**Background**

A company that runs test campaigns for lunar missions works in an indoor hall filled with dry sand and builds its own field machines. It needs a research rover with a digging arm, to try out driving, steering and excavation before flight hardware exists. This is a premium machine: performance comes before cost. The maker is a small prototype machine and sheet-metal shop. One machine doesn't pay for moulds, and the deburring tumbler takes nothing longer than 400 mm.

**Goals**

- Drive on loose sand at 0.15 m/s or more, climb a 20° slope, turn on the spot and move off sideways.
- Press on level sand with less than 10 kPa on average.
- Keep every corner on the ground while one stands on a 150 mm stone, and clear a 200 mm stone under the body.
- Dig 100 mm deep at 650 mm ahead of the body, with 30 N along the ground, and lift 0.6 kg of sand.
- Know the digging force to within 2 N.
- See the work with two cameras that pan and tilt, at least 150 mm apart and, when level, 650 mm above the sand.
- Work for an hour on one charge.

**Constraints**

- One machine a year.
- At most 70 kg, so that four people can lift it.
- At most 1.3 m wide when driving straight, for the hall's gate.
- 24 V supply.
- A stop button on the rover and another by radio must cut every motion. The rover must then stand on the slope and the raised arm must stay up.
- Fine dry sand everywhere, 5 to 35 °C, no rain. Sand must stay out of the bearings.
- Each corner and the arm must come off with hand tools, without opening the body.

---

**What the sand and the bucket ask for**

At the 70 kg limit, a 20° slope pulls back with 70 × 9.81 × sin 20° = 235 N, or 59 N a corner. The 10 kPa limit asks for 687 N / 10 kPa = 0.069 m² on the ground. The shoulder stands 439 mm high, so 30 N along the bottom of a 100 mm trench has a lever of 0.54 m and puts 16 N m on it, besides the weight of arm and sand.

**Crawlers, because wheels sink**

A wheel 256 mm across and 75 mm wide would need 229 mm of contact, nearly its own diameter. A belt of the same width over two idlers 240 mm apart gives 4 × 0.24 × 0.075 = 0.072 m². The sprocket sits above them, so its axis is 128 mm above the sand.

Sprocket and idlers are acetal, turned and milled. The bearings are pressed 0.1 mm tight into the idlers. From 20 to 35 °C the acetal outgrows a 28 mm steel ring by about 0.04 mm, so a new idler keeps its grip. Acetal also creeps under the press fit; what grip that leaves at 35 °C must be worked out before release.

**Four crawlers on uneven ground**

A rigid chassis would lift a crawler off the sand when another climbs a stone. Springs would let the body nod as the arm digs. I take two rocker beams with a differential between them, and let each crawler pitch on its own axle. With one end on a 150 mm stone, a beam with corners 744 mm apart tilts 11.6°; rockers and crawlers each swing ±20°.

A differential bar across the deck would have to come off before the deck does. Three mitre gears under the floor do the same job. Digging downhill may pitch the body with an estimated 110 N m. Shared by two side gears at a mean radius of 20.8 mm, that is 2.65 kN on a tooth, so the gears are case-hardened, module 2.5. Their cover and its screw heads leave 230 mm below.

The beams are 45 × 25 × 3 mm box tube. The crawlers stand outboard and pry at the hubs, so 8 mm bars inside each beam clamp its wall to the hub.

**A corner that steers and drives**

Skid steering cannot move sideways, so each leg turns ±90°, with hard stops at ±95°. The belt pulls 146 mm beside the steering axis: 7.8 N m at the sprocket makes 104 N and 15 N m of steering torque. Turning on the spot may ask 22 N m, still to be tested. A 50 W gearmotor and a 100:1 cup gear give 24 N m, and a crossed roller bearing carries the leg. On the slope 59 N × 0.146 m = 8.6 N m can turn an unpowered leg, and gear friction may not hold that. So the gearmotor has a spring-applied brake, which makes it 137 mm long. Behind its own 14:1 gear and the cup gear, 8.6 N m is 0.006 N m; the brake holds 0.1.

A long gearmotor on the drive axis would reach inboard, where stones must pass. A flat frameless motor and a hollow 100:1 strain wave unit keep the leg 44 mm thick. The slope needs 59 N × 0.075 m = 4.4 N m. The drive is rated 7.8 N m and peaks at 15; the rest is for sinkage and belt losses. At 25 rpm the belt runs at 0.196 m/s. A 0.32 N m brake on the rotor holds 32 N m at the sprocket.

**Feeling the sand through the arm**

Motor current is a poor gauge of force: a gear that loses 35 % hides about 16 of 46 N m, or 19 N at the teeth. A load cell at the wrist would sit in the sand and miss knocks on the boom. So a ground 42CrMo4 torsion bar lies on the axis of both shoulder and elbow, with encoders on either side. The shoulder's gives 17 N m a degree. An error of 0.06° is 1 N m, or 1.2 N at 860 mm. Pins take over at 3.6°, or 61 N m, where the 8.4 mm neck sees 525 MPa.

The arm has no yaw joint; the rover aims it by turning. Boom, forearm and bucket are 520, 160 and 178 mm long.

- **Shoulder:** holding the loaded arm level takes about 30 N m, and digging adds up to 16. The motor and 160:1 gear are rated 50.
- **Elbow:** 30 N × 0.338 m = 10 N m, about 12 with the weight; rated 13.
- **Bucket:** 30 N × 0.178 m = 5.3 N m, about 7 with the sand; rated 8, from a gearmotor in the forearm and a 3:1 bevel pair.

The boom is 50 × 2 mm tube, at 18 MPa even with 61 N m. The bucket is welded from stainless sheet, 1.5 mm thick in its shell and sides, with screwed teeth that can be replaced.

**Eyes above the deck**

Two bought servos pan and tilt a camera bar. The head weighs about 0.9 kg, with its centre some 55 mm above the tilt axis, and asks 0.5 of the servo's 2 N m.

**Making one of each**

Nearly everything is cut from stock. Panels, floor and deck are 2 mm 5052, laser-cut, on a frame of 20 × 20 × 3 mm angle. Housings, legs and the arm's cheeks are milled or turned from 6061. The links' roots, spring flanges and half shafts are 7075; the steering, drive and wrist shafts are stainless. One encoder cap is printed in nylon.

The outer panels, deck, floor, bulkheads, tray, rails, beams and axle cover are too long for the tumbler, so their edges are broken on the router.

**Power, stops and cables**

A 24 V, 20 Ah lithium iron phosphate battery feeds two contactors, one for the drives and one for arm and mast. Stop button and radio receiver lie in series with their coils. A stop cuts all thirteen axes, and ten brakes fall: four on the drives, four on the steering, one each at shoulder and elbow.

Each corner has three plugs on its beam and the arm has five at the front panel. The cable to a leg hangs in a 285 mm loop, since full lock needs 230. The elbow's and wrist's cables run under the boom in three ties, and the wrist's loops over the elbow.

**Putting it together and taking it apart**

The differential goes under the floor first, then walls, bulkheads and electrics from above. Beams, corners and arm follow, each built on the bench; the deck with its mast closes the body. A corner comes off with four M6 screws, three plugs and one cut cable tie, the arm with four M5 screws and five plugs.

**Against the brief**

- **Speed:** the belts run at 0.196 m/s, which leaves 23 % for slip; to be tested in loose sand.
- **20° slope:** torque and the drives' brakes suffice; grip in loose sand to be tested.
- **Turning on the spot, sideways travel:** the steering range allows both; torque in deep sand to be tested.
- **Ground pressure:** met, 8.3 kPa at 61 kg and 9.5 at 70.
- **150 mm stone:** met when driving straight; the crawlers pitch 11.6° of their 20° and the rockers half as much. Turned sideways, a crawler can't follow the beam's tilt and stands on its edge. That stays open: the buyer has yet to say whether the rover must cross such stones sideways. If so, the legs need a second tilt axis, which the model lacks.
- **Clearance:** met, 230 mm under the body. Beside it, the cable loops at the legs hang to about 95 mm above the sand and could catch on a stone. They must be held higher or guarded; neither is drawn yet.
- **Digging place:** met; at 100 mm depth the teeth reach about 820 mm ahead of the body.
- **30 N and 0.6 kg:** the lift is met, with 30 of 50 N m at the shoulder. The dig isn't shown yet: it leaves less than 10 % to spare at shoulder and elbow, on estimated weights. Weigh the arm and redo both sums before release; if they fall short, those joints need stronger motors and gears.
- **Force within 2 N:** missed so far. The shoulder's error is 1.2 N at full reach but 1.9 N along the trench's bottom, where the lever is 0.54 m, and the felt seals' friction comes on top. That leaves two felt rings 72 mm across 0.1 N × 0.54 m = 0.05 N m, and they are likely to drag more. So the gear's repeating error is mapped with known weights before release, and the controller takes it out. The seals' drag must then be measured; if it is still too much, they must be lighter and still keep the sand out. The model has the present felt seals.
- **Cameras:** met, 200 mm apart and 727 mm high.
- **One hour:** to be tested. The battery allows a mean of 20 A, while everything at rated load draws 44 A and would empty it in 27 minutes. The mean over a working hour must first be worked out; above 20 A, a larger battery has to go in.
- **Mass:** met by estimate. I budgeted 53 kg; with all screws and cables it comes to about 61, to be weighed.
- **Width:** met, 1,137 mm over the belts.
- **24 V:** met.
- **Stops:** missed so far at the bucket. Every axis loses power, and the drives, steering, shoulder and elbow hold. Bucket and mast have no brake and rely on gear friction, to be tested before release. If a full bucket sinks in the test, its gearmotor needs a brake too. The elbow's hub lies close behind that motor, so the forearm must then grow longer, and the torques at elbow and shoulder must be worked out again. The model still has the bucket's gearmotor without a brake and the short forearm.
- **Sand and temperature:** sealed bearings, lip seals and felt rings; to be tested. The body isn't sealed against water.
- **Exchange:** met.
- **Cost:** not costed.

One risk remains in software. With elbow and bucket both folded fully, the teeth would strike the boom, and only the controller prevents it. The boom still needs a guard where they would land.

design.py (build123d, millimetres) builds the pieces and their assembly, and ends with product, the parts list, where each made piece names the folder of its shop programs. Part 1 of 5:

FILE: design.py
"""Four-crawler lunar research rover with a force-controlled digging arm. X forward, Y left, Z up."""

import math
from collections import defaultdict
from types import SimpleNamespace

from build123d import *


# ---------------------------------------------------------------- axes and pose
FLOOR_Z = 300  # underside of the body
PIVOT_Z = 267  # rocker axis
CORNER_X, CORNER_Y, CORNER_Z = 372, 385, 243  # steering axis, at the underside of its bracket
AXLE_DROP = 115  # from there down to the drive axis
SHOULDER_X, SHOULDER_Z = 440, 439  # ahead of the body
BOOM_L, FOREARM_L = 520, 160
BOOM_ANGLE, ELBOW_ANGLE, BUCKET_ANGLE = 33, -40, -16
FRONT_STEER, REAR_STEER = -7, 8
MAST_X, TILT_Z = 262, 153  # pan axis; tilt axis above the deck
ROCKER_SWING = CRAWLER_SWING = 20
STEER_RANGE, SHOULDER_RANGE, ELBOW_RANGE, BUCKET_RANGE = (-90, 90), (-45, 80), (-135, 0), (-130, 30)
STEER_OVERRUN, ARM_OVERRUN = 5, 3  # from the end of a range to its hard stop
ARM_FOLD = -170  # the controller keeps elbow plus bucket above this, so that the teeth stay off the boom

# ---------------------------------------------------------------- threads and fits
PITCH = {2.5: 0.45, 3: 0.5, 4: 0.7, 5: 0.8, 6: 1, 8: 1.25}
CORE = {2.5: 2.05, 3: 2.5, 4: 3.3, 5: 4.2, 6: 5, 8: 6.8}  # tap drills
CLEAR = {2.5: 2.9, 3: 3.4, 4: 4.5, 5: 5.5, 6: 6.6, 8: 9}  # ISO 273 medium
SINK = {3: 6, 4: 8, 5: 9.5, 6: 11}  # counterbores for ISO 4762 heads
M4_SINK, CLINCH = 4.2, {3: 4.2, 4: 5.4, 5: 6.4}  # depth of an M4 counterbore; holes for self-clinching nuts
SLIP, BOND, LEAD = 0.04, 0.06, 0.5  # play of a pilot, of a bonded seat; lead-in chamfer
TIGHT, PRESS, HEAVY_PRESS = 0.01, 0.02, 0.04  # interference of a k5 shaft or a K6 seat; of dowels and outer rings; of large rings
ACETAL_PRESS = 0.1  # interference of a bearing in acetal, which grows away from it when warm
DOWEL_PLAY, SLOT_RUN, CUT_SLOT = 0.02, 2, 5.2  # of a dowel in the piece that it locates; how much longer than wide a dowel's slot is; width of those that the laser cuts
BEARINGS = {"608": (8, 22, 7, 12.5), "6001": (12, 28, 8, 17.1), "6005": (25, 47, 12, 32), "6205": (25, 52, 15, 33.6), "6804": (20, 32, 7, 23.8), "6805": (25, 37, 7, 28.8),
            "6808": (40, 52, 7, 44.2), "6901": (12, 24, 6, 15.8), "30x55": (30, 55, 10, 41.6)}  # bore, outside, width, inner ring
ROLLER_PCD, ROLLER_D = 42.1, 3.8  # of the crossed roller bearing 30x55

# ---------------------------------------------------------------- body
BODY_L, BODY_W, BODY_H = 570, 480, 200
PANEL_T, FLOOR_T = 2, 2
IN_X, IN_Y = BODY_L / 2 - PANEL_T, BODY_W / 2 - PANEL_T  # inner faces of the panels
FLOOR_TOP, DECK_Z = FLOOR_Z + FLOOR_T, FLOOR_Z + BODY_H
RAIL, RAIL_T, GAUGE = 20, 3, 10  # frame of 20 x 20 x 3 angle, screws 10 from its heel
LONG_RAIL_L, CROSS_RAIL_L, POST_L = 525, 435, BODY_H - FLOOR_T - PANEL_T
ROWS = (FLOOR_T + GAUGE, FLOOR_T + POST_L / 2, BODY_H - PANEL_T - GAUGE)  # screw rows above the underside
SIDE_SCREWS_X, END_SCREWS_Y = (-255, -174, -87, 0, 87, 174, 255), (-130, 130)
POST_ROWS = (*ROWS, ROWS[0] + 11, ROWS[2] - 11)  # a side panel has two screws at each end of a post
LONG_SCREWS_X, CROSS_SCREWS_Y, THUMB_SCREWS_Y = (-245, -120, 120, 245), (-70, 70), (-160, 0, 160)
BULKHEAD_X, BULKHEAD_H, BULKHEAD_T, BULKHEAD_FLANGE, BULKHEAD_GAUGE, BULKHEAD_ROWS = 94, 154, 3, 26, 18, (-68, 0, 68)
CONVERTER_AT, CONVERTER_HOLES = (-192, 96), (49, 110)
BUS_BOX_AT, BUS_BOX_HOLES = (192, 107), 49
GROMMET_HOLE, GROMMET_BORE = 30, 24
THROUGH = {7: (4.5, -4), 5: (4.5, 4), 3: (9.3, 0)}  # where a cable of each size passes a wall's grommet, to its right or left
MAST_THROUGH = {"right camera": (5, (5, -4)), "left camera": (5, (5, 4)), "tilt": (4, (-5, 0))}  # size and place in the deck's grommet
SIDE_GROMMET, DECK_GROMMET = (0, 51), (165, -45)
FRONT_SOCKET = (-205, 140)
ARM_SOCKETS = {"shoulder": (7, (-90, 115)), "elbow": (7, (-120, 115)), "wrist": (5, (-150, 115)), "shoulder angle": (3, (-105, 85)), "elbow angle": (3, (-135, 85))}  # cable and place
CONNECTORS = {7: (17, 20, 40), 5: (12, 15, 34), 3: (8, 10, 28)}  # for a cable of each size: locking thread, body, length of each half
STOP_AT, RECEIVER_AT, RECEIVER_HOLES = (-25, 165), (60, 168), 44  # rear panel: to the right, up
LAMPS_AT, KEYS_AT, TOGGLES_AT = [(-80, 113), (80, 113)], [(-80, 55), (80, 55)], [(-43, 55), (43, 55)]
BUTTONS_AT = {"Start button": (-80, 16), "Reset button": (80, 16)}
SOCKETS_AT, CHARGE_AT, AERIALS_AT = [(-170, 103), (-170, 55)], (170, 55), [(u, 147) for u in (-200, -140, 140, 200)]
MARKERS_AT = [(255, -200), (255, 205), (0, 205), (20, 15), (45, -180), (112, -206)]
HANDLES_AT, HANDLE_HOLES = [(184, -162), (184, 162)], 84
RADIO_AT, RADIO_HOLES = (-133, -34), 156

# Inside the body
BATTERY_AT, BATTERY_HOLES = (-168, 0), (136, 200)
SERVO_DRIVE_HOLES, CORNER_DRIVES_AT = 110, [(x, y) for y in (-140, 140) for x in (40, -40)]
CONTACTORS_AT, FUSE_AT, CONTACTOR_HOLES = [(-232, -172), (-182, -172)], (-132, -172), 56
POWER_BOARD_AT, POWER_BOARD, POWER_BOARD_HOLES = (-185, 170), (120, 64), (110, 54)
POWER_PLUGS = {**{name: (-42 + 12 * k, 23) for k, name in enumerate(("Main key", "Red lamp", "Stop button", "Stop receiver", "Drive key", "Green lamp", "Drive toggle", "Arm toggle"))},
               **{name: (-42 + 21 * k, -23) for k, name in enumerate(("Supply", "12 V converter", "5 V converter", "Drive contactor", "Arm contactor"))}, "Reset button": (12, 12)}
TRAY_AT, TRAY, TRAY_HOLES, TRAY_T, TRAY_WINDOW, TRAY_WINDOWS_Y = (183, 0), (150, 410), (130, 390), 3, (86, 140), (-110, 100)
COMPUTER_AT, COMPUTER_HOLES, ARM_DRIVES_AT, IMU_AT, IMU_HOLES = (0, 100), (110, 160), [(0, -72), (0, -148)], (0, -10), 48
BOARD_T, BOARD_POST, TRAY_POST = 1.6, 10, 15

# ---------------------------------------------------------------- rockers and differential
BLOCK_FOOT, BLOCK_H, BLOCK_T, BLOCK_SLOPE = 72, 66, 16, 68
BLOCK_SCREWS, BLOCK_DOWELS, DOWEL_SUNK, COVER_SCREWS, AXLE_COVER_T = (-45, -30, 30, 45), (-15, 15), 8, (-22, 22), 1.5
BLOCK_CLEAR = 5.8  # ISO 273 coarse, so that each pivot block can stand where its half shaft puts it
FORMER_Y, FORMER_SCREWS = 130, (23, 44)  # screws up the cover's slopes
FORMER_T, FORMER_W, FORMER_H = 6, 12, 50  # the formers that they go into
INNER_BLOCK, OUTER_BLOCK = 48, IN_Y - GAUGE  # middles of the gear case's end walls and of the pivot blocks, from the centre plane
ROCKER_PIN_R, ROCKER_PIN, ROCKER_PIN_SUNK, ROCKER_SLOT = 36, 8, 28, 8  # hardened stop pin: 510 MPa with a crawler in the air
HUB_SEAT, HUB_BORE, HUB_KEY_Z, HUB_PLATE_T = 241, 20, 268, 10
SEAT_FILLET, SEAT_MOUTH = 1, 1.2  # at the half shaft's shoulders for gear and hub; the chamfer in their bores that clears it
BEAM_L, BEAM_H, BEAM_W, BEAM_WALL, BEAM_IN = 816, 45, 25, 3, 297
BEAM_HOLES_X, BEAM_HOLE = (-85, -42, 42, 85), 18
# A beam pries at its hub with 100 N m at 2 g or in side slip. Bars inside it clamp its wall to the hub over the full height, and bend at 25 MPa.
BACKING_X, BACKING_T = (27, 100), 8
BRACKET_SCREWS = [(x, y) for x in (-20, 20) for y in (-12, 12)]
# The differential holds the body's pitch: 69 N m with the loaded arm level, 110 N m digging downhill. That is 2.65 kN and 295 MPa on a tooth.
MITRE = SimpleNamespace(module=2.5, teeth=20, mate=20, shift=0, face=12, back=38, hub=40, bore=18, mouth=SEAT_MOUTH, key=6, set=4, set_z=34)
MITRE_KEY_Z, MITRE_KEY_L, SHAFT_NOSE = 28, 18, 16
# The pinion's shaft is held on both sides of the gear: of its 5.3 kN the 6205 takes 2.1 (static rating 7.8) and the bush 3.2, and it bends at 100 MPa.
PINION_BEARING_Z, PINION_BUSH, PINION_TOP, PINION_FOOT_T = 40, (-7, 13), 68, 8  # above the rocker axis
CASE_W, CASE_WALL, CASE_FLOOR, CASE_RIB, CASE_EAR, CASE_CORNER = 68, 5, 4, 26, (104, 14), 9.5
CASE_THROUGH = BLOCK_T + 1  # the half shafts' bores run out past the round corners inside the case
KEEL_W, KEEL_H, KEEL_SCREW_Z = 10, 28, 31  # two keels pass that moment to the bulkheads; their screws above the underside

# ---------------------------------------------------------------- motor units: z = 0 is the reducer's seat, +z its output
OUTPUT_Z, OUTPUT_T, OUTPUT_PILOT, POD_L, LID_T, LID_EAR, LID_BOSS = 19, 4.5, 3, 44, 4, 7.5, 3.5
ROTOR_HUB_L, STUB, STUB_FLAT = 16, 10, 4.2
BRAKE_L, BRAKE_WALL, HOUSING_HOLLOW = 14, 3, (-21, -13.5)  # the motor housing is hollowed between its two rings of threads
ENCODER_D, ENCODER_HOLES, GLAND_Y = 32, [(-12, 0), (12, 0)], 17
MAGNET_D, MAGNET_H, MAGNET_SUNK = 6, 3, 2.5
HOLDER_H, HOLDER_SPIGOT, HOLDER_SUNK = 4, (4, 3), 1  # keeps a magnet off a steel shaft, which ends so far under the encoder cap
CHEEK_T, CHEEK_SCREW_Z, CAP_D, CAP_H, CAP_SCREWS = 10, 13, 50, 14, [(-21.5, 0), (21.5, 0)]
SPRING_STOP = 3.6  # degrees of twist at which four pins take over from the torsion bar
DISC_FACE, SPRING_SCREW_Z, NECK_FILLET, JAW_PLAY = 22.5, 25.5, 1.5, 0.1  # the bar's own disc is bolted to the reducer's output, under the spring flange
LINK_GAP, FELT_W, FELT_T, FELT_SUNK, FELT_STRETCH = 1, 4, 4, 2.5, 1.5  # a felt ring, stretched over its seat and squeezed by an eighth, shuts the gap at each side of a link
# The link's encoder is good to 0.025 degrees. With the gear's error and the motor's encoder that is 0.06 of twist: 1 N m at the shoulder, 1.2 N at the teeth.
RING_D, RING_H, RING_BORE, RING_PCD = 36, 8, 14, 30
LINK_CAP_D, LINK_CAP_H, LINK_CAP_ROOM, LINK_CAP_PILOT, LINK_CAP_PCD, LINK_CAP_ANGLE, OUTLET_Z = 54, 11, 7.5, (40, 2.5), 47, -45, 4.5


def joint_size(**sizes):
    """One size of joint: hollow strain wave unit, frameless motor and what follows from them."""
    s = SimpleNamespace(**sizes)
    s.input = OUTPUT_Z + 1 - s.length  # end of the input shaft
    s.stator = s.input - 4  # front of the laminations
    s.rear = s.stator - s.stack - 7  # end of the motor housing
    s.shoulder = s.rear + 17.5  # where the leg or pod seats
    s.lid = s.shoulder - POD_L
    s.brake = s.rear - 0.5 - BRAKE_WALL
    s.stub = s.rear - 18.5
    s.leads = (s.motor / 2 - s.rim + s.gap / 2 + 1.3) / 2
    s.tail = s.motor + 6
    s.face = SPRING_SCREW_Z + s.screw  # of the spring flange
    s.root = s.face + LINK_GAP  # the link's hub begins here, and ends as far before the idle cheek's inner face, s.idle
    s.middle = (s.flange + CHEEK_T + s.idle) / 2
    s.side = s.idle - LINK_GAP - FELT_SUNK  # of the link's root
    s.jaw_z = s.side - 1 - s.jaw_w / 2
    s.tip = s.side - 1.5  # of the torsion bar
    s.head = s.tip - s.grip
    s.trunnion = s.idle + BEARINGS[s.bearing][2]
    return s


SMALL = joint_size(od=74, flange=7, pcd=64, count=8, body=54, depth=26, length=52.5, bore=14, shaft=18, output=45, output_pcd=34, screw=3, input_d=27, input_pcd=20.5,
                   motor=50, stack=8, wound=16, gap=35, rotor=26, rim=1.6, wire=1.4, ears=23, idle=64, hub=28, bearing="6804", flats=9.5, bar=15, neck=6, grip=9,
                   jaw_w=12, jaw_t=12, jaw_x=10.5, jaw_screw=(5, 30), pin=4, pin_l=12, pin_r=20.5, brake_d=39, brake_pcd=33, swing=ELBOW_RANGE, stop_in=3.5)
LARGE = joint_size(od=95, flange=8, pcd=84, count=12, body=74, depth=25.5, length=51.5, bore=21, shaft=26, output=62, output_pcd=46, screw=4, input_d=34, input_pcd=27.5,
                   motor=60, stack=10, wound=19, gap=43, rotor=33, rim=1.8, wire=1.6, ears=30, idle=78, hub=36, bearing="6805", flats=12, bar=20, neck=8.4, grip=12.5,
                   jaw_w=15, jaw_t=14, jaw_x=13.5, jaw_screw=(6, 35), pin=6, pin_l=16, pin_r=27, brake_d=48, brake_pcd=42, swing=SHOULDER_RANGE, stop_in=4)

# ---------------------------------------------------------------- steering: z = 0 is the bracket's underside
BRACKET_W, BRACKET_TIP, BRACKET_WALL, BRACKET_FLOOR, BRACKET_RIB = 72, 35, 13, 17, 6
BRACKET_BACK = CORNER_Y - BEAM_IN - BEAM_W
STEER_MOTOR_Z, STEER_MOTOR_D, STEER_MOTOR_L, STEER_MOTOR_PCD = 9, 22, 137, 17  # its brake takes 36 of the length
STEER_SCREW_Z, MOTOR_FLAT, BRACKET_HOLLOW = 5, 2.5, (28, 10.5)
# The motor's pilot and the circular spline's seat are bored in one holding; with all three fits the wave generator stands within 0.02 of the spline's axis.
MOTOR_PILOT, PILOT_BORE, MOTOR_SHAFT = 12, 12.01, 5.99  # H7 for the pilot, an h6 shaft
COLUMN_RINGS, COLUMN_STEP, COLUMN_SEAMS, COLUMN_BORE = (68, 66), -25, (-8, -16), 47
# A crawler pulls 146 beside the steering axis: 15 N m at its rated torque and 29 N m at its peak.
SPLINE_Z, SPLINE_D, SPLINE_W, SPLINE_PCD, SPLINE_SCREWS = -5, 60, 6.5, 54, 12  # size 17 cup gear set
CUP_PITCH_D, CUP_PCD, CUP_DOWEL_PCD, CUP_FOOT, CUP_BOSS, WAVE_HUB = 43.18, 19, 22, -21.4, 3.6, 4.6
STEER_BEARING_Z, STEER_SEAL_Z, STEER_SEAL, LEG_TOP, LEG_DOWEL_SUNK = -46, -53.5, (40, 50, 4), -55, 8
# A shim under each ring of the bearing is chosen at assembly, so that clamp and disc stand CLAMP_GAP off their seats before their screws draw them down.
SHIM_T, INNER_SHIM, OUTER_SHIM = 0.2, (30.5, 37), (COLUMN_BORE, 54.8)
CLAMP_FACE, CLAMP_GAP, CLAMP_PCD, CLAMP_SCREWS, CLAMP_SINK = -47.5, 0.05, 60, 12, (4.8, 2.7)
CLAMP_CLEAR = 2.7  # ISO 273 fine: the shank keeps the head off the wall of its counterbore, which the rim leaves no room to widen
# A lobe on the disc ends the steering at a pin, and covers the home sensor on one side of straight ahead only.
SENSOR_ANGLE, SENSOR_SEAT, SENSOR_GAP = 150, 32, 0.8
LOBE_Z, LOBE_R, LOBE_CORE, STEER_PIN, STEER_PIN_TIP = -31, 23, 18.5, 6, 19.5
LEG_W, LEG_R = 88, 40
LEG_POCKET, LEG_POCKETS_AT = (22, 20, 38), [(-28, 44), (28, 44)]  # in the inboard face

# ---------------------------------------------------------------- crawler, in the motor unit's coordinates
NOSE_D, NOSE_FLANGE, NOSE_RIB, NOSE_TIP = 80, 15, (23.5, 29.5), 76  # the rib backs the pitch stop close to the frame
FRAME_Z, FRAME_T = 34, 8
FRAME_FACE = FRAME_Z + FRAME_T
# The crawler rocks on two sealed bearings 33.5 apart. Steering against a stone at 40 N m loads the outer one with 1.4 kN (static rating 3.4).
PITCH_BEARINGS, PITCH_PIN_R, PITCH_PIN = (31.5, 65), 35.5, 6
CRAWLER_HUB_D, SAND_GAP = 58, 0.5  # the hub runs so close to the nose's shoulder and to the sprocket's hub, and shields both bearings
DRIVE_BEARING_Z, DRIVE_JOURNAL, SPROCKET_SEAT, SHAFT_END, DRIVE_KEY_Z = 61, 20, 77, 100, 88
DRIVE_FLOAT = 0.5  # the reducer alone holds the drive shaft endwise; its shoulder stays so far off the nose's bearing
BELT_Z, BELT_W, BELT_T = 90, 75, 5  # middle of the belt
SPROCKET_R, SPROCKET_W, RIM_W, PETALS, PETAL_W, PETAL_R, SPROCKET_BORE, SPROCKET_PCD = 72.5, 32, 16, 10, 20, 65, 32, 56
IDLER_X, IDLER_Y, IDLER_R, IDLER_W, IDLER_HUB = 120, -62, 47, 44, 58
BARS, BAR_H, HORNS, HORN_H = 36, 14, 18, 14
# The tensioner stands on the frame's inboard face, outside the belt, where a spanner swings freely on its screw and lock nut.
TENSION_X, TENSION_SCREWS, TENSION_W, TENSION_H, TENSION_AXIS, TENSION_SLEEVE_L = 93, (-10, 10), 12, 18, 11, 16
SPROCKET_FLANGE_D, SPROCKET_FLANGE_T = 70, 6  # the hub's flange is sunk in the sprocket's back
SLEEVE_D, SLEEVE_L, SLEEVE_FLANGE = 8, 19, 1  # keep the screws from crushing the sprocket
AXLE_D, IDLER_CAP_T, HUB_WASHER_D, HUB_WASHER_T, DRIVE_SEAT_D = 22, 3.6, 23, 4, 15

# ---------------------------------------------------------------- arm
BASE_T, BASE_W, BASE_SINK, BASE_BOLTS_Y = 10, 110, 5.2, (-47, 47)
CHEEK_ROOT, CHEEK_EDGE, CHEEK_SCREWS, CHEEK_DOWELS = BODY_L / 2 + BASE_T - SHOULDER_X, (-95, 40), (-83, -28, 28), (-65, 10)
BOOM_D, BOOM_WALL, PLUG_FLANGE, PLUG_L, PLUG_PCD, PLUG_PIN = 50, 2, 8, 40, 26, 20
BOOM_FLANGE_D, BOOM_PILOT, BOOM_BOLTS = 74, 40, (50, 38)
BOOM_ROOT_L, ELBOW_BLOCK, ELBOW_BLOCK_H = 62, (-97, -62), 44
BOOM_ROOT_HORNS = 17  # the two horns beside the spring flange end here, 2 thick
BOOM_TUBE_L = BOOM_L + ELBOW_BLOCK[0] - BOOM_ROOT_L - 2 * PLUG_FLANGE
ELBOW_SCREWS, ELBOW_DOWELS, ELBOW_DOWEL_SUNK = [(x, y) for x in (-88, -70) for y in (-16, 16)], [(-79, -16), (-79, 16)], 6
TIES_X = (110, 165, 290)
FOREARM_ROOT_L, FOREARM_ROOT_H, FOREARM_D, FOREARM_SOCKET, FOREARM_FLANGE = 80, 40, 36, 50, 5
WRIST_R, WRIST_BACK, WRIST_HALF, WRIST_COVER_T, WRIST_IN, WRIST_PCD = 31, 34, 30, 6, 22, 44
WRIST_FLANGE_D, WRIST_BOLTS = 58, (50, 14)
WRIST_MOTOR_X, WRIST_MOTOR_D, WRIST_MOTOR_L, WRIST_MOTOR_PCD, WRIST_MOTOR_WALL, WRIST_KEY_Z = 52, 32, 70, 26, 6, -13
# The pinion runs in two bearings of its own, which take 1.2 and 0.55 kN at peak torque (static ratings 2.4 and 1.5); the motor's shaft only turns it.
CARRIER_FLANGE, SHANK_D, SHANK_BEARINGS, SHANK_END = 3, 12, (24.5, 36.5), 45
WRIST_PIN, WRIST_PIN_R = 4, 21  # hard stops for the far lever
WRIST_SCREWS = [(-28, -25), (-28, 25), (19.8, 19.8), (19.8, -19.8)]
WRIST_PINION = SimpleNamespace(module=1, teeth=15, mate=45, shift=0.3, face=7, back=SHANK_BEARINGS[0], hub=15, bore=0, mouth=0.3, key=0, set=0)
WRIST_GEAR = SimpleNamespace(module=1, teeth=45, mate=15, shift=-0.3, face=7, back=20, hub=26, bore=RING_BORE, mouth=0.3, key=5, set=4, set_z=16)
LEVER_Z, LEVER_T, LEVER_L, LEVER_W, LEVER_SQUARE, LEVER_SCREWS = 32, 6, 66, 20, 8, (52.5, 61.5)
SQUARE_PLAY = 0.1  # of the wrist shaft's squares in the levers, which the end screws clamp against its shoulders
BUCKET_X, BUCKET_LOW, BUCKET_W, BUCKET_T, BUCKET_BLOCK_X = 73, -19, 100, 1.5, 48
BUCKET_PATH = (33, (-61, 3), 56, (-119, 28.5), 73)  # straights, and (angle, inner radius) between them
BUCKET_SCREWS, DOUBLER_W, DOUBLER_T = [(y, z) for y in (-6, 6) for z in (-26, 26)], 26, 3
TEETH_Z, TOOTH_W, TOOTH_SCREWS = (-40, 0, 40), 12, (6, 15)

# ---------------------------------------------------------------- mast: z = 0 is the deck
MAST_PLATE, MAST_PLATE_T, MAST_REAR_SCREWS = (-62, 40, 160), 6, -52
COLUMN_D, COLUMN_FOOT, COLUMN_TOP, COLUMN_PCD, MAST_CABLE_X = 52, 12.5, 96, 68, -10
SERVO_D, SERVO_L, SERVO_FLANGE, SERVO_PCD, SERVO_RISE, HORN_PCD = 36, 30, 3, 44, 12, 16
YOKE_Z, YOKE_HALF, YOKE_W, YOKE_T, YOKE_SCREWS = 117, 130, 40, 10, (-12, 12)
UPRIGHT_W, UPRIGHT_T, UPRIGHT_TOP, TILT_CHEEK_T = 54, 8, 22, 6
HEAD_HALF = YOKE_HALF + UPRIGHT_T + 1
HEAD_BAR_Z, HEAD_BAR_X, HEAD_BAR_W, HEAD_BAR_T, HEAD_SCREWS = 42, 4, 55, 12, (-18, 18)  # above the tilt axis
CAMERA_Y, CAMERA_X, CAMERA_FOOT, CAMERA_SCREWS, CAMERA_TIE_HOLES = 100, 10, 16, (-12, 12), (-5, 5)
HEAD_MARKER_AT = (0, 17)  # on the right cheek

UP, DOWN, EAST, WEST, NORTH, SOUTH = Vector(0, 0, 1), Vector(0, 0, -1), Vector(1, 0, 0), Vector(-1, 0, 0), Vector(0, 1, 0), Vector(0, -1, 0)
BASED = (Align.CENTER, Align.CENTER, Align.MIN)


# ================================================================ features
def ring(pcd, count, start=0):
    """Points of a bolt circle."""
    return [(pcd / 2 * math.cos(a), pcd / 2 * math.sin(a)) for a in (math.radians(start + 360 * k / count) for k in range(count))]


def grid(at, apart):
    """The four corners of a hole pattern."""
    return [(at[0] + i * apart[0] / 2, at[1] + j * apart[1] / 2) for i in (-1, 1) for j in (-1, 1)]


def pair(at, dx=0, dy=0):
    return [(at[0] + i * dx / 2, at[1] + i * dy / 2) for i in (-1, 1)]


def level(points, z):
    return [(x, y, z) for x, y in points]


def bore(spots, way, d, depth, lead=0):
    """Round holes from their mouths along way, with a lead-in if asked."""
    with Locations(*[Plane(spot, z_dir=way) for spot in spots]):
        Cylinder(d / 2, depth, align=BASED, mode=Mode.SUBTRACT)
        if lead:
            Cone(d / 2 + lead, d / 2, lead, align=BASED, mode=Mode.SUBTRACT)


def tap(spots, way, m, depth):
    """Blind threads, drilled three pitches deeper."""
    bore(spots, way, m, depth)
    bore(spots, way, CORE[m], depth + 3 * PITCH[m])


def dowel_holes(spots, way, d, depth, fit=-PRESS):
    """Reamed, tight unless a play is given, and drilled a little deeper."""
    bore(spots, way, d + fit, depth)
    bore(spots, way, d - 0.1, depth + 1.5)


def dowel_slot(at, toward, width, low, high):
    """Takes a second dowel, whatever its distance from the first, which stands at toward."""
    with BuildSketch() as slot:
        with Locations(at):
            SlotCenterToCenter(SLOT_RUN, width, rotation=math.degrees(math.atan2(toward[1] - at[1], toward[0] - at[0])))
    slab(slot.sketch, low, high, Mode.SUBTRACT)


def sink(spots, way, m, head, depth):
    """Clearance holes with a counterbore for the head."""
    bore(spots, way, CLEAR[m], depth)
    bore(spots, way, SINK[m], head)


def rod(d, low, high, at=(0, 0), mode=Mode.ADD):
    with Locations((*at, low)):
        Cylinder(d / 2, high - low, align=BASED, mode=mode)


def block(x, y, z, mode=Mode.ADD):
    """A box between two values of each coordinate."""
    with Locations((sum(x) / 2, sum(y) / 2, sum(z) / 2)):
        Box(abs(x[1] - x[0]), abs(y[1] - y[0]), abs(z[1] - z[0]), mode=mode)


def span(size, middle=0):
    return (middle - size / 2, middle + size / 2)


def turned(*corners):
    """Half section of a turned piece through (diameter, z) corners; a third number chamfers that corner."""
    points = []
    for k, (d, z, *edge) in enumerate(corners):
        here = Vector(d / 2, z)
        near = [Vector(c[0] / 2, c[1]) for c in (corners[k - 1], corners[(k + 1) % len(corners)])]
        points += [here + (other - here).normalized() * edge[0] for other in near] if edge else [here]
    with BuildSketch(Plane.XZ) as section:
        with BuildLine():
            Polyline(*points, close=True)
        make_face()
    return section.sketch


def wrapped(*circles):
    """The face inside a string drawn round (x, y, radius) circles, given anticlockwise; radius 0 is a corner."""
    sides = []
    for (x0, y0, r0), (x1, y1, r1) in zip(circles, circles[1:] + circles[:1]):
        a = math.atan2(y1 - y0, x1 - x0) - math.acos((r0 - r1) / math.hypot(x1 - x0, y1 - y0))
        out = Vector(math.cos(a), math.sin(a))
        sides.append((Vector(x0, y0) + out * r0, Vector(x1, y1) + out * r1))
    with BuildSketch() as face:
        with BuildLine():
            for (start, end), (after, _) in zip(sides, sides[1:] + sides[:1]):
                Line(start, end)
                if (after - end).length > 1e-6:
                    TangentArc(end, after, tangent=end - start)
        make_face()
    return face.sketch


def slab(face, low, high, mode=Mode.ADD):
    extrude(Pos(0, 0, low) * face, high - low, dir=UP, mode=mode)


def arc_slot(radius, middle, swing, width):
    """A slot in which a pin swings so many degrees each way."""
    with BuildSketch() as slot:
        SlotArc(CenterArc((0, 0), radius, middle - swing, 2 * swing, mode=Mode.PRIVATE), width)
    return slot.sketch


def walk(start, heading, moves, t, side=0):
    """Stations (point, heading) along one face of a bent sheet, whose metal lies to the left; side = t gives the other face."""
    here, stations = Vector(*start), []
    for move in (0, *moves):
        way = EAST.rotate(Axis.Z, heading)
        if isinstance(move, tuple):
            centre = here + UP.cross(way) * (move[1] + t if move[0] > 0 else -move[1])
            here, heading = centre + (here - centre).rotate(Axis.Z, move[0]), heading + move[0]
        else:
            here = here + way * move
        way = EAST.rotate(Axis.Z, heading)
        stations.append((here + UP.cross(way) * side, way))
    return stations


def folded(start, heading, moves, t):
    """Section of a bent sheet: straights, and (angle, inner radius) bends between them."""
    faces = [walk(start, heading, moves, t, side) for side in (0, t)]
    with BuildSketch() as section:
        with BuildLine():
            for stations in faces:
                for move, (a, way), (b, _) in zip(moves, stations, stations[1:]):
                    TangentArc(a, b, tangent=way) if isinstance(move, tuple) else Line(a, b)
            for end in (0, -1):
                Line(faces[0][end][0], faces[1][end][0])
        make_face()
    return section.sketch


def keyseat(d, z, width, length):
    """DIN 6885 seat in a shaft, on its +x side."""
    with BuildSketch(Plane((d / 2 - key_depth(width), 0, z), x_dir=UP, z_dir=EAST)) as seat:
        SlotOverall(length, width)
    extrude(seat.sketch, width, mode=Mode.SUBTRACT)


def key_depth(width):
    return {5: 3, 6: 3.5}[width]


def keyway_top(d, width):
    return d / 2 + width - key_depth(width) + 0.3


def keyway(d, width, low, high):
    """DIN 6885 way through a hub, on its +x side."""
    block((0, keyway_top(d, width)), span(width), (low, high), Mode.SUBTRACT)


def flats(across, low, high):
    """A square milled on a shaft."""
    with BuildSketch() as waste:
        Rectangle(4 * across, 4 * across)
        Rectangle(across, across, mode=Mode.SUBTRACT)
    slab(waste.sketch, low, high, Mode.SUBTRACT)


def square_hole(across, low, high):
    """A broached square, with the marks of its pilot hole."""
    block(span(across), span(across), (low, high), Mode.SUBTRACT)
    rod(across + 0.2, low, high, mode=Mode.SUBTRACT)


def plate(x, y, t, r=2):
    with BuildSketch() as outline:
        with Locations((sum(x) / 2, sum(y) / 2)):
            RectangleRounded(x[1] - x[0], y[1] - y[0], r)
    slab(outline.sketch, 0, t)


def pierce(t, *holes):
    """Holes through a plate of thickness t: (diameter, points) for each size."""
    for d, points in holes:
        bore(level(points, t), DOWN, d, t)


# ================================================================ body
POST_SCREWS = [(i * (IN_X - GAUGE), z) for i in (-1, 1) for z in POST_ROWS]
BULKHEAD_SCREWS = [(i * BULKHEAD_X, ROWS[1] + z) for i in (-1, 1) for z in BULKHEAD_ROWS]
SIDE_SCREWS = [(x, z) for x in SIDE_SCREWS_X for z in ROWS[::2]] + POST_SCREWS + BULKHEAD_SCREWS
SIDE_UNIT_SCREWS = grid(CONVERTER_AT, CONVERTER_HOLES) + pair(BUS_BOX_AT, BUS_BOX_HOLES)
END_SCREWS = [(y, z) for y in END_SCREWS_Y for z in ROWS[::2]] + [(i * (IN_Y - GAUGE), z) for i in (-1, 1) for z in ROWS]
LONG_SCREWS = [(x, i * (IN_Y - GAUGE)) for x in LONG_SCREWS_X for i in (-1, 1)]
REAR_SCREWS, FRONT_SCREWS = ([(i * (IN_X - GAUGE), y) for y in CROSS_SCREWS_Y] for i in (-1, 1))
INNER_BLOCK_SCREWS, OUTER_BLOCK_SCREWS = ([(x, i * y) for x in BLOCK_SCREWS for i in (-1, 1)] for y in (INNER_BLOCK, OUTER_BLOCK))
CASE_DOWELS, OUTER_BLOCK_DOWELS = (list(zip(BLOCK_DOWELS, (-y, y))) for y in (INNER_BLOCK, OUTER_BLOCK))
THUMB_SCREWS = [(GAUGE - IN_X, y) for y in THUMB_SCREWS_Y]
HANDLE_SCREWS = [p for at in HANDLES_AT for p in pair(at, HANDLE_HOLES)]
BASE_BOLTS = [(y, z) for y in BASE_BOLTS_Y for z in ROWS[::2]]
MAST_SCREWS = [(MAST_X + MAST_REAR_SCREWS, y) for y in CROSS_SCREWS_Y]
DRIVE_SCREWS = [p for at in CORNER_DRIVES_AT for p in pair(at, dy=SERVO_DRIVE_HOLES)]
CONTACTOR_SCREWS = [p for at in (*CONTACTORS_AT, FUSE_AT) for p in pair(at, dy=CONTACTOR_HOLES)]
TRAY_SCREWS = grid(COMPUTER_AT, COMPUTER_HOLES) + [p for at in ARM_DRIVES_AT for p in pair(at, SERVO_DRIVE_HOLES)] + pair(IMU_AT, IMU_HOLES)
PINION_SPIGOT, KEEL_END = 58, BULKHEAD_X - BULKHEAD_GAUGE
FLOOR_NUTS = {5: grid(BATTERY_AT, BATTERY_HOLES), 4: DRIVE_SCREWS + CONTACTOR_SCREWS + grid(TRAY_AT, TRAY_HOLES), 3: grid(POWER_BOARD_AT, POWER_BOARD_HOLES)}


def make_floor():
    with BuildPart() as floor:
        plate(span(2 * IN_X - 0.6), span(2 * IN_Y - 0.6), FLOOR_T)
        pierce(FLOOR_T, (CLEAR[4], LONG_SCREWS + REAR_SCREWS + FRONT_SCREWS), (BLOCK_CLEAR, INNER_BLOCK_SCREWS + OUTER_BLOCK_SCREWS), (PINION_SPIGOT + 1, [(0, 0)]))
        pierce(FLOOR_T, (5 + DOWEL_PLAY, CASE_DOWELS[:1]), *[(CLINCH[m], spots) for m, spots in FLOOR_NUTS.items()])  # the one round hole that places the axle
        dowel_slot(CASE_DOWELS[1], CASE_DOWELS[0], CUT_SLOT, 0, FLOOR_T)
        for x, y in OUTER_BLOCK_DOWELS:  # along the half shafts, which set the blocks' distance
            dowel_slot((x, y), (x, 0), CUT_SLOT, 0, FLOOR_T)
    return floor.part


def make_deck():
    with BuildPart() as deck:
        plate(span(2 * IN_X - 0.6), span(2 * IN_Y - 0.6), PANEL_T)
        pierce(PANEL_T, (CLEAR[4], LONG_SCREWS + REAR_SCREWS + THUMB_SCREWS + FRONT_SCREWS + MAST_SCREWS + HANDLE_SCREWS + pair(RADIO_AT, dy=RADIO_HOLES)))
        pierce(PANEL_T, (GROMMET_HOLE, [DECK_GROMMET]), (14, [(MAST_X + MAST_CABLE_X, 0)]), (CLINCH[3], MARKERS_AT))
    return deck.part


def make_side_panel():
    with BuildPart() as panel:
        plate(span(BODY_L), (0, BODY_H), PANEL_T)
        pierce(PANEL_T, (CLEAR[3], SIDE_SCREWS + SIDE_UNIT_SCREWS), (GROMMET_HOLE, [SIDE_GROMMET]))
    return panel.part


def make_rear_panel():
    with BuildPart() as panel:
        plate(span(2 * IN_Y - 0.4), (0, BODY_H), PANEL_T, 1)
        pierce(PANEL_T, (CLEAR[3], END_SCREWS + pair(RECEIVER_AT, RECEIVER_HOLES)), (22.3, LAMPS_AT + [CHARGE_AT]), (16.2, [STOP_AT] + KEYS_AT + SOCKETS_AT))
        pierce(PANEL_T, (6.4, TOGGLES_AT + AERIALS_AT), (8.2, BUTTONS_AT.values()), (10, [RECEIVER_AT]))
    return panel.part


def make_front_panel():
    with BuildPart() as panel:
        plate(span(2 * IN_Y - 0.4), (0, BODY_H), PANEL_T, 1)
        pierce(PANEL_T, (CLEAR[3], END_SCREWS), (CLEAR[5], BASE_BOLTS), (16.2, [FRONT_SOCKET] + [at for _, at in ARM_SOCKETS.values()]))
    return panel.part


def angle_bar(length, upright, flat):
    """Angle along x, its heel on the axis; (diameter, places) of the holes in the upright and in the flat leg."""
    with BuildPart() as bar:
        block(span(length), (0, RAIL), (0, RAIL_T))
        block(span(length), (0, RAIL_T), (0, RAIL))
        for d, places in upright:
            bore([(x, 0, GAUGE) for x in places], NORTH, d, RAIL_T)
        for d, places in flat:
            bore([(x, GAUGE, 0) for x in places], UP, d, RAIL_T)
    return bar.part


def make_long_rail():
    return angle_bar(LONG_RAIL_L, [(3, SIDE_SCREWS_X)], [(CLINCH[4], LONG_SCREWS_X), (BLOCK_CLEAR, BLOCK_SCREWS), (5 + SLOT_RUN, BLOCK_DOWELS[:1])])


def make_cross_rail():
    with BuildPart() as rail:
        add(angle_bar(CROSS_RAIL_L, [(3, END_SCREWS_Y), (CLINCH[5], BASE_BOLTS_Y)], [(CLINCH[4], CROSS_SCREWS_Y + THUMB_SCREWS_Y)]))
        bore([(u, 0, v - FLOOR_T) for u, v in BUTTONS_AT.values()], NORTH, 8.2, RAIL_T)
    return rail.part


def make_post():
    return angle_bar(POST_L, [(3, [z - ROWS[1] for z in ROWS])], [(3, [z - ROWS[1] for z in POST_ROWS])])


BULKHEAD_FOLD = ((BULKHEAD_FLANGE, IN_Y), 180, (BULKHEAD_FLANGE - 2 * BULKHEAD_T, (90, BULKHEAD_T), 2 * IN_Y - 4 * BULKHEAD_T, (90, BULKHEAD_T), BULKHEAD_FLANGE - 2 * BULKHEAD_T), BULKHEAD_T)


def make_bulkhead():
    with BuildPart() as bulkhead:
        slab(folded(*BULKHEAD_FOLD), *span(BULKHEAD_H))
        with BuildSketch(Plane.YZ):  # windows for the cables
            with GridLocations(148, 0, 3, 1):
                RectangleRounded(126, 114, 15)
        extrude(amount=BULKHEAD_T, mode=Mode.SUBTRACT)
        for way in (NORTH, SOUTH):
            bore([Vector(BULKHEAD_GAUGE, 0, z) - way * IN_Y for z in BULKHEAD_ROWS], way, 3, BULKHEAD_T)
        bore([(0, y, KEEL_SCREW_Z - ROWS[1]) for y in (-INNER_BLOCK, INNER_BLOCK)], EAST, CLEAR[5], BULKHEAD_T)
    return bulkhead.part


def make_keel():
    with BuildPart() as keel:
        block(span(2 * KEEL_END), span(KEEL_W), (0, KEEL_H))
        chamfer(keel.edges().group_by(Axis.Z)[-1].filter_by(Axis.Y), 1)
        pierce(KEEL_H, (CLEAR[5], [(x, 0) for x in BLOCK_SCREWS]))
        for way in (EAST, WEST):
            tap([UP * (KEEL_SCREW_Z - FLOOR_T - PINION_FOOT_T) - way * KEEL_END], way, 5, 11)
    return keel.part


def make_tray():
    with BuildPart() as tray:
        plate(span(TRAY[0]), span(TRAY[1]), TRAY_T, 5)
        with BuildSketch():
            with Locations(*[(0, y) for y in TRAY_WINDOWS_Y]):
                RectangleRounded(*TRAY_WINDOW, 10)
        extrude(amount=TRAY_T, mode=Mode.SUBTRACT)
        pierce(TRAY_T, (CLEAR[4], grid((0, 0), TRAY_HOLES)), (CLINCH[4], TRAY_SCREWS))
    return tray.part


def make_power_board():
    with BuildPart() as board:
        plate(span(POWER_BOARD[0]), span(POWER_BOARD[1]), BOARD_T)
        pierce(BOARD_T, (3.2, grid((0, 0), POWER_BOARD_HOLES)))
    return board.part


ENCODER_EDGES = (-14, 8)


def make_encoder_board():
    with BuildPart() as board:
        rod(ENCODER_D, 0, BOARD_T)
        block(span(ENCODER_D), ENCODER_EDGES, (0, BOARD_T), Mode.INTERSECT)
        pierce(BOARD_T, (2.7, ENCODER_HOLES))
    return board.part


def make_magnet_holder():
    d, length = HOLDER_SPIGOT
    with BuildPart() as holder:
        revolve(turned((0, -length), (d - BOND, -length, 0.3), (d - BOND, 0), (12, 0), (12, HOLDER_H, 0.3), (0, HOLDER_H)), Axis.Z)
        bore([(0, 0, HOLDER_H)], DOWN, MAGNET_D + 0.1, MAGNET_SUNK)
    return holder.part


def holder_seat(z):
    bore([(0, 0, z)], DOWN, HOLDER_SPIGOT[0], HOLDER_SPIGOT[1] + 0.5)


CAP_BOARD_Z = 7.5


def make_encoder_cap():
    with BuildPart() as cap:
        revolve(turned((36, 0), (CAP_D, 0), (CAP_D, CAP_H, 1.5), (0, CAP_H), (0, CAP_H - 2), (36, CAP_H - 2)), Axis.Z)
        for at in ENCODER_HOLES:
            rod(6.5, CAP_BOARD_Z, CAP_H - 1, at)
        bore(level(ENCODER_HOLES, CAP_BOARD_Z), UP, 1.8, 5.3)  # for thread-forming screws
        bore(level(CAP_SCREWS, CAP_H), DOWN, CLEAR[3], CAP_H)
        bore([(0, -CAP_D / 2, OUTLET_Z)], NORTH, 5, 8)  # cable
    return cap.part


# ================================================================ rockers and differential: z runs outward along the rocker axis, y is up
AXIS_DROP = FLOOR_Z - PIVOT_Z
BLOCK_RUN = BLOCK_H / math.tan(math.radians(BLOCK_SLOPE))
COVER_TANGENT = 2 * math.tan(math.radians(BLOCK_SLOPE / 2))
COVER_WALL = (BLOCK_H - 2) / math.sin(math.radians(BLOCK_SLOPE)) - COVER_TANGENT
COVER_CORNER = Vector(BLOCK_FOOT / 2 + 0.3, AXIS_DROP - BLOCK_H)
COVER_HALF = (COVER_CORNER.X - COVER_TANGENT, (BLOCK_SLOPE, 2), COVER_WALL)
COVER_RIM = walk((0, AXIS_DROP - BLOCK_H - AXLE_COVER_T), 0, COVER_HALF, AXLE_COVER_T)[-1][0]
COVER_FOLD = ((-COVER_RIM.X, COVER_RIM.Y), -BLOCK_SLOPE, (COVER_WALL, COVER_HALF[1], 2 * COVER_HALF[0], COVER_HALF[1], COVER_WALL), AXLE_COVER_T)
COVER_L = 2 * OUTER_BLOCK + BLOCK_T
COVER_HOLES = [(x, AXIS_DROP - BLOCK_H - AXLE_COVER_T, i * z) for x in COVER_SCREWS for i in (-1, 1) for z in (INNER_BLOCK, OUTER_BLOCK)]
SLOPE_OUT = [SOUTH.rotate(Axis.Z, i * BLOCK_SLOPE) for i in (-1, 1)]


def slope_holes(z, out=0):
    """For each slope of the cover, its screw holes so far out from its inner face, and the way out."""
    return [([Vector(i * COVER_CORNER.X, COVER_CORNER.Y, z) + UP.cross(way) * i * up + way * out for up in FORMER_SCREWS], way) for i, way in zip((-1, 1), SLOPE_OUT)]

def make_pivot_block():
    foot = AXIS_DROP - BLOCK_H
    with BuildPart() as pivot:
        with BuildSketch() as outline:
            Polygon((-BLOCK_FOOT / 2, foot), (BLOCK_FOOT / 2, foot), (BLOCK_FOOT / 2 + BLOCK_RUN, AXIS_DROP), (-BLOCK_FOOT / 2 - BLOCK_RUN, AXIS_DROP), align=None)
            fillet(outline.vertices(), 3)
        extrude(amount=BLOCK_T / 2, both=True)
        bore([(0, 0, BLOCK_T / 2)], DOWN, 47, 12, LEAD)  # 6005 bearing
        bore([(0, 0, BLOCK_T / 2)], DOWN, 41, BLOCK_T)
        slab(arc_slot(ROCKER_PIN_R, 0, ROCKER_SWING - 0.3, ROCKER_PIN + 0.4), -BLOCK_T / 2, ROCKER_SLOT - BLOCK_T / 2, Mode.SUBTRACT)
        tap([(x, AXIS_DROP, 0) for x in BLOCK_SCREWS], SOUTH, 5, 10)
        dowel_holes([(BLOCK_DOWELS[1], AXIS_DROP, 0)], SOUTH, 5, DOWEL_SUNK)
        tap([(x, foot, 0) for x in COVER_SCREWS], NORTH, 4, 8)
    return pivot.part


def make_axle_cover():
    with BuildPart() as cover:
        slab(folded(*COVER_FOLD), *span(COVER_L))
        bore(COVER_HOLES, NORTH, CLEAR[4], AXLE_COVER_T)
        for spots, way in slope_holes(-FORMER_Y) + slope_holes(FORMER_Y):
            bore(spots, way, CLEAR[3], AXLE_COVER_T)
    return cover.part


def make_cover_former():
    x, y, lean = COVER_CORNER.X, COVER_CORNER.Y, math.radians(BLOCK_SLOPE)
    with BuildPart() as former:
        with BuildSketch() as outline:
            for inset, mode in ((0, Mode.ADD), (FORMER_W, Mode.SUBTRACT)):
                foot, rim = x - inset * math.tan(lean / 2), x + FORMER_H / math.tan(lean) - inset / math.sin(lean)
                Polygon((-foot, y + inset), (foot, y + inset), (rim, y + FORMER_H), (-rim, y + FORMER_H), align=None, mode=mode)
            fillet(outline.vertices(), 3)
        extrude(amount=FORMER_T)
        for spots, way in slope_holes(FORMER_T / 2):
            tap(spots, -way, 3, 6)
    return former.part


def make_gear_case():  # z runs up from the rocker axis; packed with grease, and shut by the floor, the pinion housing and three sealed bearings
    top, foot, end, room, (low, rib) = AXIS_DROP, AXIS_DROP - BLOCK_H, INNER_BLOCK + BLOCK_T / 2, INNER_BLOCK - BLOCK_T / 2, PINION_BUSH
    with BuildPart() as case:
        with BuildSketch() as body:
            RectangleRounded(CASE_W, 2 * end, 3)
        slab(body.sketch, foot, top)
        with BuildSketch() as ears:
            Rectangle(CASE_W, 2 * end)
            with GridLocations(0, 2 * INNER_BLOCK, 1, 2):
                RectangleRounded(CASE_EAR[0], BLOCK_T, 3)
            fillet(ears.vertices().filter_by(lambda v: abs(v.X) < CASE_W / 2 + 1 and abs(v.Y) < INNER_BLOCK), CASE_CORNER)
        slab(ears.sketch, top - CASE_EAR[1], top)
        with BuildSketch() as mouth:
            RectangleRounded(CASE_W - 2 * CASE_WALL, 2 * room, CASE_CORNER)
        slab(mouth.sketch, rib, top, Mode.SUBTRACT)
        with BuildSketch() as wells:  # for the side gears; the rib between them carries the pinion's bush
            with GridLocations(0, room + CASE_RIB / 2, 1, 2):
                RectangleRounded(CASE_W - 2 * CASE_WALL, room - CASE_RIB / 2, CASE_CORNER)
        slab(wells.sketch, foot + CASE_FLOOR, rib, Mode.SUBTRACT)
        bore([(0, 0, rib)], DOWN, MITRE.bore + 2, rib - low, LEAD)
        for way in (NORTH, SOUTH):
            bore([-way * end], way, 47, 12, LEAD)  # 6005 bearing
            bore([-way * end], way, 41, CASE_THROUGH)
        tap(level(INNER_BLOCK_SCREWS, top), DOWN, 5, 10)
        dowel_holes(level(CASE_DOWELS, top), DOWN, 5, DOWEL_SUNK)
        tap(level(grid((0, 0), (2 * COVER_SCREWS[1], 2 * INNER_BLOCK)), foot), UP, 4, 8)
    return case.part


def make_half_shaft():
    inner, outer, gear, seat, hub = INNER_BLOCK + BLOCK_T / 2, OUTER_BLOCK - BLOCK_T / 2, MITRE.bore - 0.02, 25 + TIGHT, HUB_BORE - 0.02
    with BuildPart() as shaft:
        revolve(turned((0, SHAFT_NOSE), (gear, SHAFT_NOSE, LEAD), (gear, MITRE.back), (seat, MITRE.back, LEAD), (seat, inner), (28, inner, 0.3), (28, outer, 0.3), (seat, outer),
                       (seat, HUB_SEAT, 0.3), (hub, HUB_SEAT), (hub, BEAM_IN - 1, LEAD), (0, BEAM_IN - 1)), Axis.Z)
        fillet(shaft.edges().filter_by(GeomType.CIRCLE).filter_by_position(Axis.Z, MITRE.back - 1, HUB_SEAT + 1).sort_by(SortBy.RADIUS)[:2], SEAT_FILLET)
        keyseat(MITRE.bore, MITRE_KEY_Z, MITRE.key, MITRE_KEY_L)
        keyseat(HUB_BORE, HUB_KEY_Z, 6, 32)
        tap([(0, 0, BEAM_IN - 1)], DOWN, 6, 14)
    return shaft.part


def make_rocker_hub():
    back = BEAM_IN - HUB_PLATE_T
    with BuildPart() as hub:
        slab(wrapped(*[(x, y, 4) for x, y in ((-93, -17), (93, -17), (93, 17), (-93, 17))]), back, BEAM_IN)
        slab(wrapped((0, 0, 20), (-ROCKER_PIN_R, 0, 10.5)), HUB_SEAT, back)
        bore([(0, 0, HUB_SEAT)], UP, HUB_BORE, BEAM_IN - HUB_SEAT, SEAT_MOUTH)
        keyway(HUB_BORE, 6, HUB_SEAT, BEAM_IN)
        dowel_holes([(-ROCKER_PIN_R, 0, HUB_SEAT)], UP, ROCKER_PIN, ROCKER_PIN_SUNK)
        bore([(x, 0, back) for x in BEAM_HOLES_X[::3]], UP, 6, HUB_PLATE_T)
        tap([(x, 0, BEAM_IN) for x in BEAM_HOLES_X[1:2]], DOWN, 6, 12)
        bore([(x, 0, back) for x in BEAM_HOLES_X[2:3]], UP, 6, HUB_PLATE_T)
    return hub.part


def make_rocker_beam():
    with BuildPart() as beam:
        Box(BEAM_L, BEAM_H, BEAM_W)
        Box(BEAM_L, BEAM_H - 2 * BEAM_WALL, BEAM_W - 2 * BEAM_WALL, mode=Mode.SUBTRACT)
        bore([(x, 0, BEAM_W / 2) for x in (0, *BEAM_HOLES_X)], DOWN, BEAM_HOLE, BEAM_WALL)  # the key reaches the hub's screws through these
        bore([(x, 0, -BEAM_W / 2) for x in BEAM_HOLES_X], UP, CLEAR[6], BEAM_WALL)
        bore([(0, 0, -BEAM_W / 2)], UP, HUB_WASHER_D + 0.5, BEAM_WALL)
        for end in (-CORNER_X, CORNER_X):
            bore([(end + x, y, BEAM_W / 2) for x, y in BRACKET_SCREWS], DOWN, CLEAR[6], BEAM_W)
            bore([(end, BEAM_H / 2, 0)], SOUTH, CLEAR[5], BEAM_WALL)
    return beam.part


BEAM_PLUG = (54, BEAM_H - 2 * BEAM_WALL - 0.2, BEAM_W - 2 * BEAM_WALL - 0.2)


def make_beam_plug():  # keeps the bracket's screws from crushing the tube
    with BuildPart() as plug:
        Box(*BEAM_PLUG)
        chamfer(plug.edges().filter_by(Axis.Z), 1)
        bore(level(BRACKET_SCREWS, BEAM_PLUG[2] / 2), DOWN, CLEAR[6], BEAM_PLUG[2])
        tap([(0, BEAM_PLUG[1] / 2, 0)], SOUTH, 5, 12)
        bore([(0, BEAM_PLUG[1] / 2, 0)], SOUTH, CORE[5], BEAM_PLUG[1] / 2)  # the eye bolt's tap drill runs through into the large hole
        bore([(0, -6.5, BEAM_PLUG[2] / 2)], DOWN, 20, BEAM_PLUG[2])  # saves weight
    return plug.part


def make_backing_bar():
    with BuildPart() as bar:
        plate(BACKING_X, span(BEAM_H - 2 * BEAM_WALL - 1), BACKING_T, 3)
        pierce(BACKING_T, (CLEAR[6], [(x, 0) for x in BEAM_HOLES_X if x > 0]))
    return bar.part


def make_pinion_housing():  # z runs up from the rocker axis
    foot, shoulder, x = FLOOR_TOP - PIVOT_Z, PINION_BEARING_Z + 15, BLOCK_SCREWS[-1]
    mouth = foot - FLOOR_T
    with BuildPart() as housing:
        slab(wrapped(*[(i * x, j * INNER_BLOCK, 8) for i, j in ((-1, -1), (1, -1), (1, 1), (-1, 1))]), foot, foot + PINION_FOOT_T)
        rod(PINION_SPIGOT, mouth, foot)
        rod(62, foot, shoulder + 5)
        rod(CAP_D, foot, PINION_TOP)
        bore([(0, 0, mouth)], UP, 52 - PRESS, shoulder - mouth, LEAD)  # 6205 bearing
        bore([(0, 0, mouth)], UP, 44, shoulder + 1.5 - mouth)
        bore([(0, 0, PINION_TOP)], DOWN, 35, PINION_TOP - shoulder)
        bore(level(INNER_BLOCK_SCREWS, foot), UP, CLEAR[5], PINION_FOOT_T)
        bore(level(CASE_DOWELS[:1], foot), UP, 5 + DOWEL_PLAY, PINION_FOOT_T)
        dowel_slot(CASE_DOWELS[1], CASE_DOWELS[0], 5 + DOWEL_PLAY, foot, foot + PINION_FOOT_T - 1)
        tap(level(CAP_SCREWS, PINION_TOP), DOWN, 3, 8)
    return housing.part


def make_pinion_shaft():
    gear, seat, nose, clip, top = MITRE.bore - 0.03, 25 + TIGHT, PINION_BUSH[0] + 0.5, PINION_BEARING_Z + 15, PINION_TOP - HOLDER_SUNK
    with BuildPart() as shaft:
        revolve(turned((0, nose), (gear, nose, 1), (gear, MITRE.back), (30, MITRE.back, 0.3), (30, PINION_BEARING_Z, 0.3), (seat, PINION_BEARING_Z), (seat, clip), (23.9, clip), (23.9, clip + 1.3),
                       (seat, clip + 1.3), (seat, clip + 4, LEAD), (14, clip + 4), (14, top, LEAD), (0, top)), Axis.Z)
        keyseat(MITRE.bore, MITRE_KEY_Z, MITRE.key, MITRE_KEY_L)
        holder_seat(top)
    return shaft.part


# ================================================================ motor units
def flange_screws(s):
    return ring(s.pcd, s.count, 180 / s.count)


def lid_screws(s):
    return [(i * s.ears, j * s.ears) for i, j in ((-1, -1), (1, -1), (1, 1), (-1, 1))]


def lead_spots(s):
    return ring(2 * s.leads, 18, 160)[:3]


def hall_spot(s):
    return ring(2 * s.leads, 1, 40)[0]


def motor_housing(s):
    step, throat, stator, tail, (low, high) = -s.depth - 1.5, s.motor - 2, s.motor + 0.05, s.tail - SLIP, HOUSING_HOLLOW
    with BuildPart() as housing:
        revolve(turned((s.body, 0, LEAD), (s.od + 2, 0, LEAD), (s.od + 2, s.shoulder, LEAD), (tail, s.shoulder), (tail, s.rear, LEAD),
                       (stator, s.rear, LEAD), (stator, s.stator), (throat, s.stator), (throat, step), (s.body, step),
                       (s.body, low), (s.body + 16, low), (s.body + 16, high), (s.body, high)), Axis.Z)
        tap(level(flange_screws(s), 0), DOWN, 3, 10)
        tap(level(lid_screws(s), s.shoulder), UP, 4, 9)
    return housing.part


def rotor_hub(s):
    seat, end, skirt = s.rotor - 0.03, s.input - ROTOR_HUB_L, s.input_d + 4
    with BuildPart() as hub:
        revolve(turned((0, s.input), (s.input_d, s.input), (s.input_d, s.input + 3, 0.3), (skirt, s.input + 3, 0.3), (skirt, s.input - 2, 0.3), (seat, s.input - 2),
                       (seat, end, 0.3), (STUB - 0.03, end), (STUB - 0.03, s.stub, 0.3), (0, s.stub)), Axis.Z)
        block((STUB_FLAT, STUB), span(STUB), (s.stub, s.brake), Mode.SUBTRACT)  # drives the brake's disc
        bore(level(ring(s.input_pcd, 3, 60), end), UP, CLEAR[3], ROTOR_HUB_L)
        bore([(0, 0, s.stub)], UP, MAGNET_D + 0.1, MAGNET_SUNK)
    return hub.part


def motor_lid(s):
    with BuildPart() as lid:
        slab(wrapped(*[(x, y, LID_EAR) for x, y in lid_screws(s)]), s.lid - LID_T, s.lid)
        rod(s.motor - 0.1, s.lid, s.lid + 1.5)
        for at in ENCODER_HOLES:
            rod(6, s.lid, s.lid + LID_BOSS, at)
        bore(level(ENCODER_HOLES, s.lid + LID_BOSS), DOWN, 2.5, LID_T + LID_BOSS)
        bore(level(lid_screws(s), s.lid), DOWN, CLEAR[4], LID_T)
        bore([(0, GLAND_Y, s.lid + 1.5)], DOWN, 12, LID_T + 1.5)  # M12 x 1.5 for the gland
    return lid.part


def brake_room(s):
    """What a pod and a leg have inside: the motor housing's tail, the wall that carries the brake, and the lid's seat."""
    bore([(0, 0, s.shoulder)], DOWN, s.tail, s.shoulder - s.brake - BRAKE_WALL, LEAD)
    bore([(0, 0, s.lid)], UP, s.motor, s.brake - s.lid, LEAD)
    bore([(0, 0, s.brake)], UP, STUB + 4, BRAKE_WALL)
    bore(level(ring(s.brake_pcd, 3), s.brake), UP, 2.5, BRAKE_WALL)
    bore(level([*lead_spots(s), hall_spot(s)], s.brake), UP, 3.4, BRAKE_WALL)  # phase and Hall leads
    bore(level(lid_screws(s), s.lid), UP, CLEAR[4], POD_L)


def brake_pod(s):
    with BuildPart() as pod:
        slab(wrapped(*[(x, y, LID_EAR) for x, y in lid_screws(s)]), s.lid, s.shoulder)
        brake_room(s)
    return pod.part


def make_motor_housing():
    return motor_housing(SMALL)


def make_rotor_hub():
    return rotor_hub(SMALL)


def make_motor_lid():
    return motor_lid(SMALL)


def make_elbow_pod():
    return brake_pod(SMALL)


def make_shoulder_motor_housing():
    return motor_housing(LARGE)


def make_shoulder_rotor_hub():
    return rotor_hub(LARGE)


def make_shoulder_motor_lid():
    return motor_lid(LARGE)


def make_shoulder_pod():
    return brake_pod(LARGE)


# ================================================================ steering
LEG_RISE, LEG_MIDDLE = AXLE_DROP + LEG_TOP, SMALL.shoulder - POD_L / 2  # the steering axis on the leg's top
SPLINE_HOLES, CUP_SCREWS, CUP_DOWELS = ring(SPLINE_PCD, SPLINE_SCREWS, 180 / SPLINE_SCREWS), ring(CUP_PCD, 6), ring(CUP_DOWEL_PCD, 2, 90)
STEER_STOP = STEER_RANGE[1] + STEER_OVERRUN
STEER_PIN_ANGLE = -STEER_STOP - math.degrees(math.asin(STEER_PIN / 2 / LOBE_R))  # from the home sensor
STEER_PIN_WAY = EAST.rotate(Axis.Z, STEER_PIN_ANGLE)
BEAM_AXIS = PIVOT_Z - CORNER_Z
CLAMP_HOLES, CLAMP_END = ring(CLAMP_PCD, CLAMP_SCREWS, 180 / CLAMP_SCREWS), STEER_SEAL_Z - 0.5
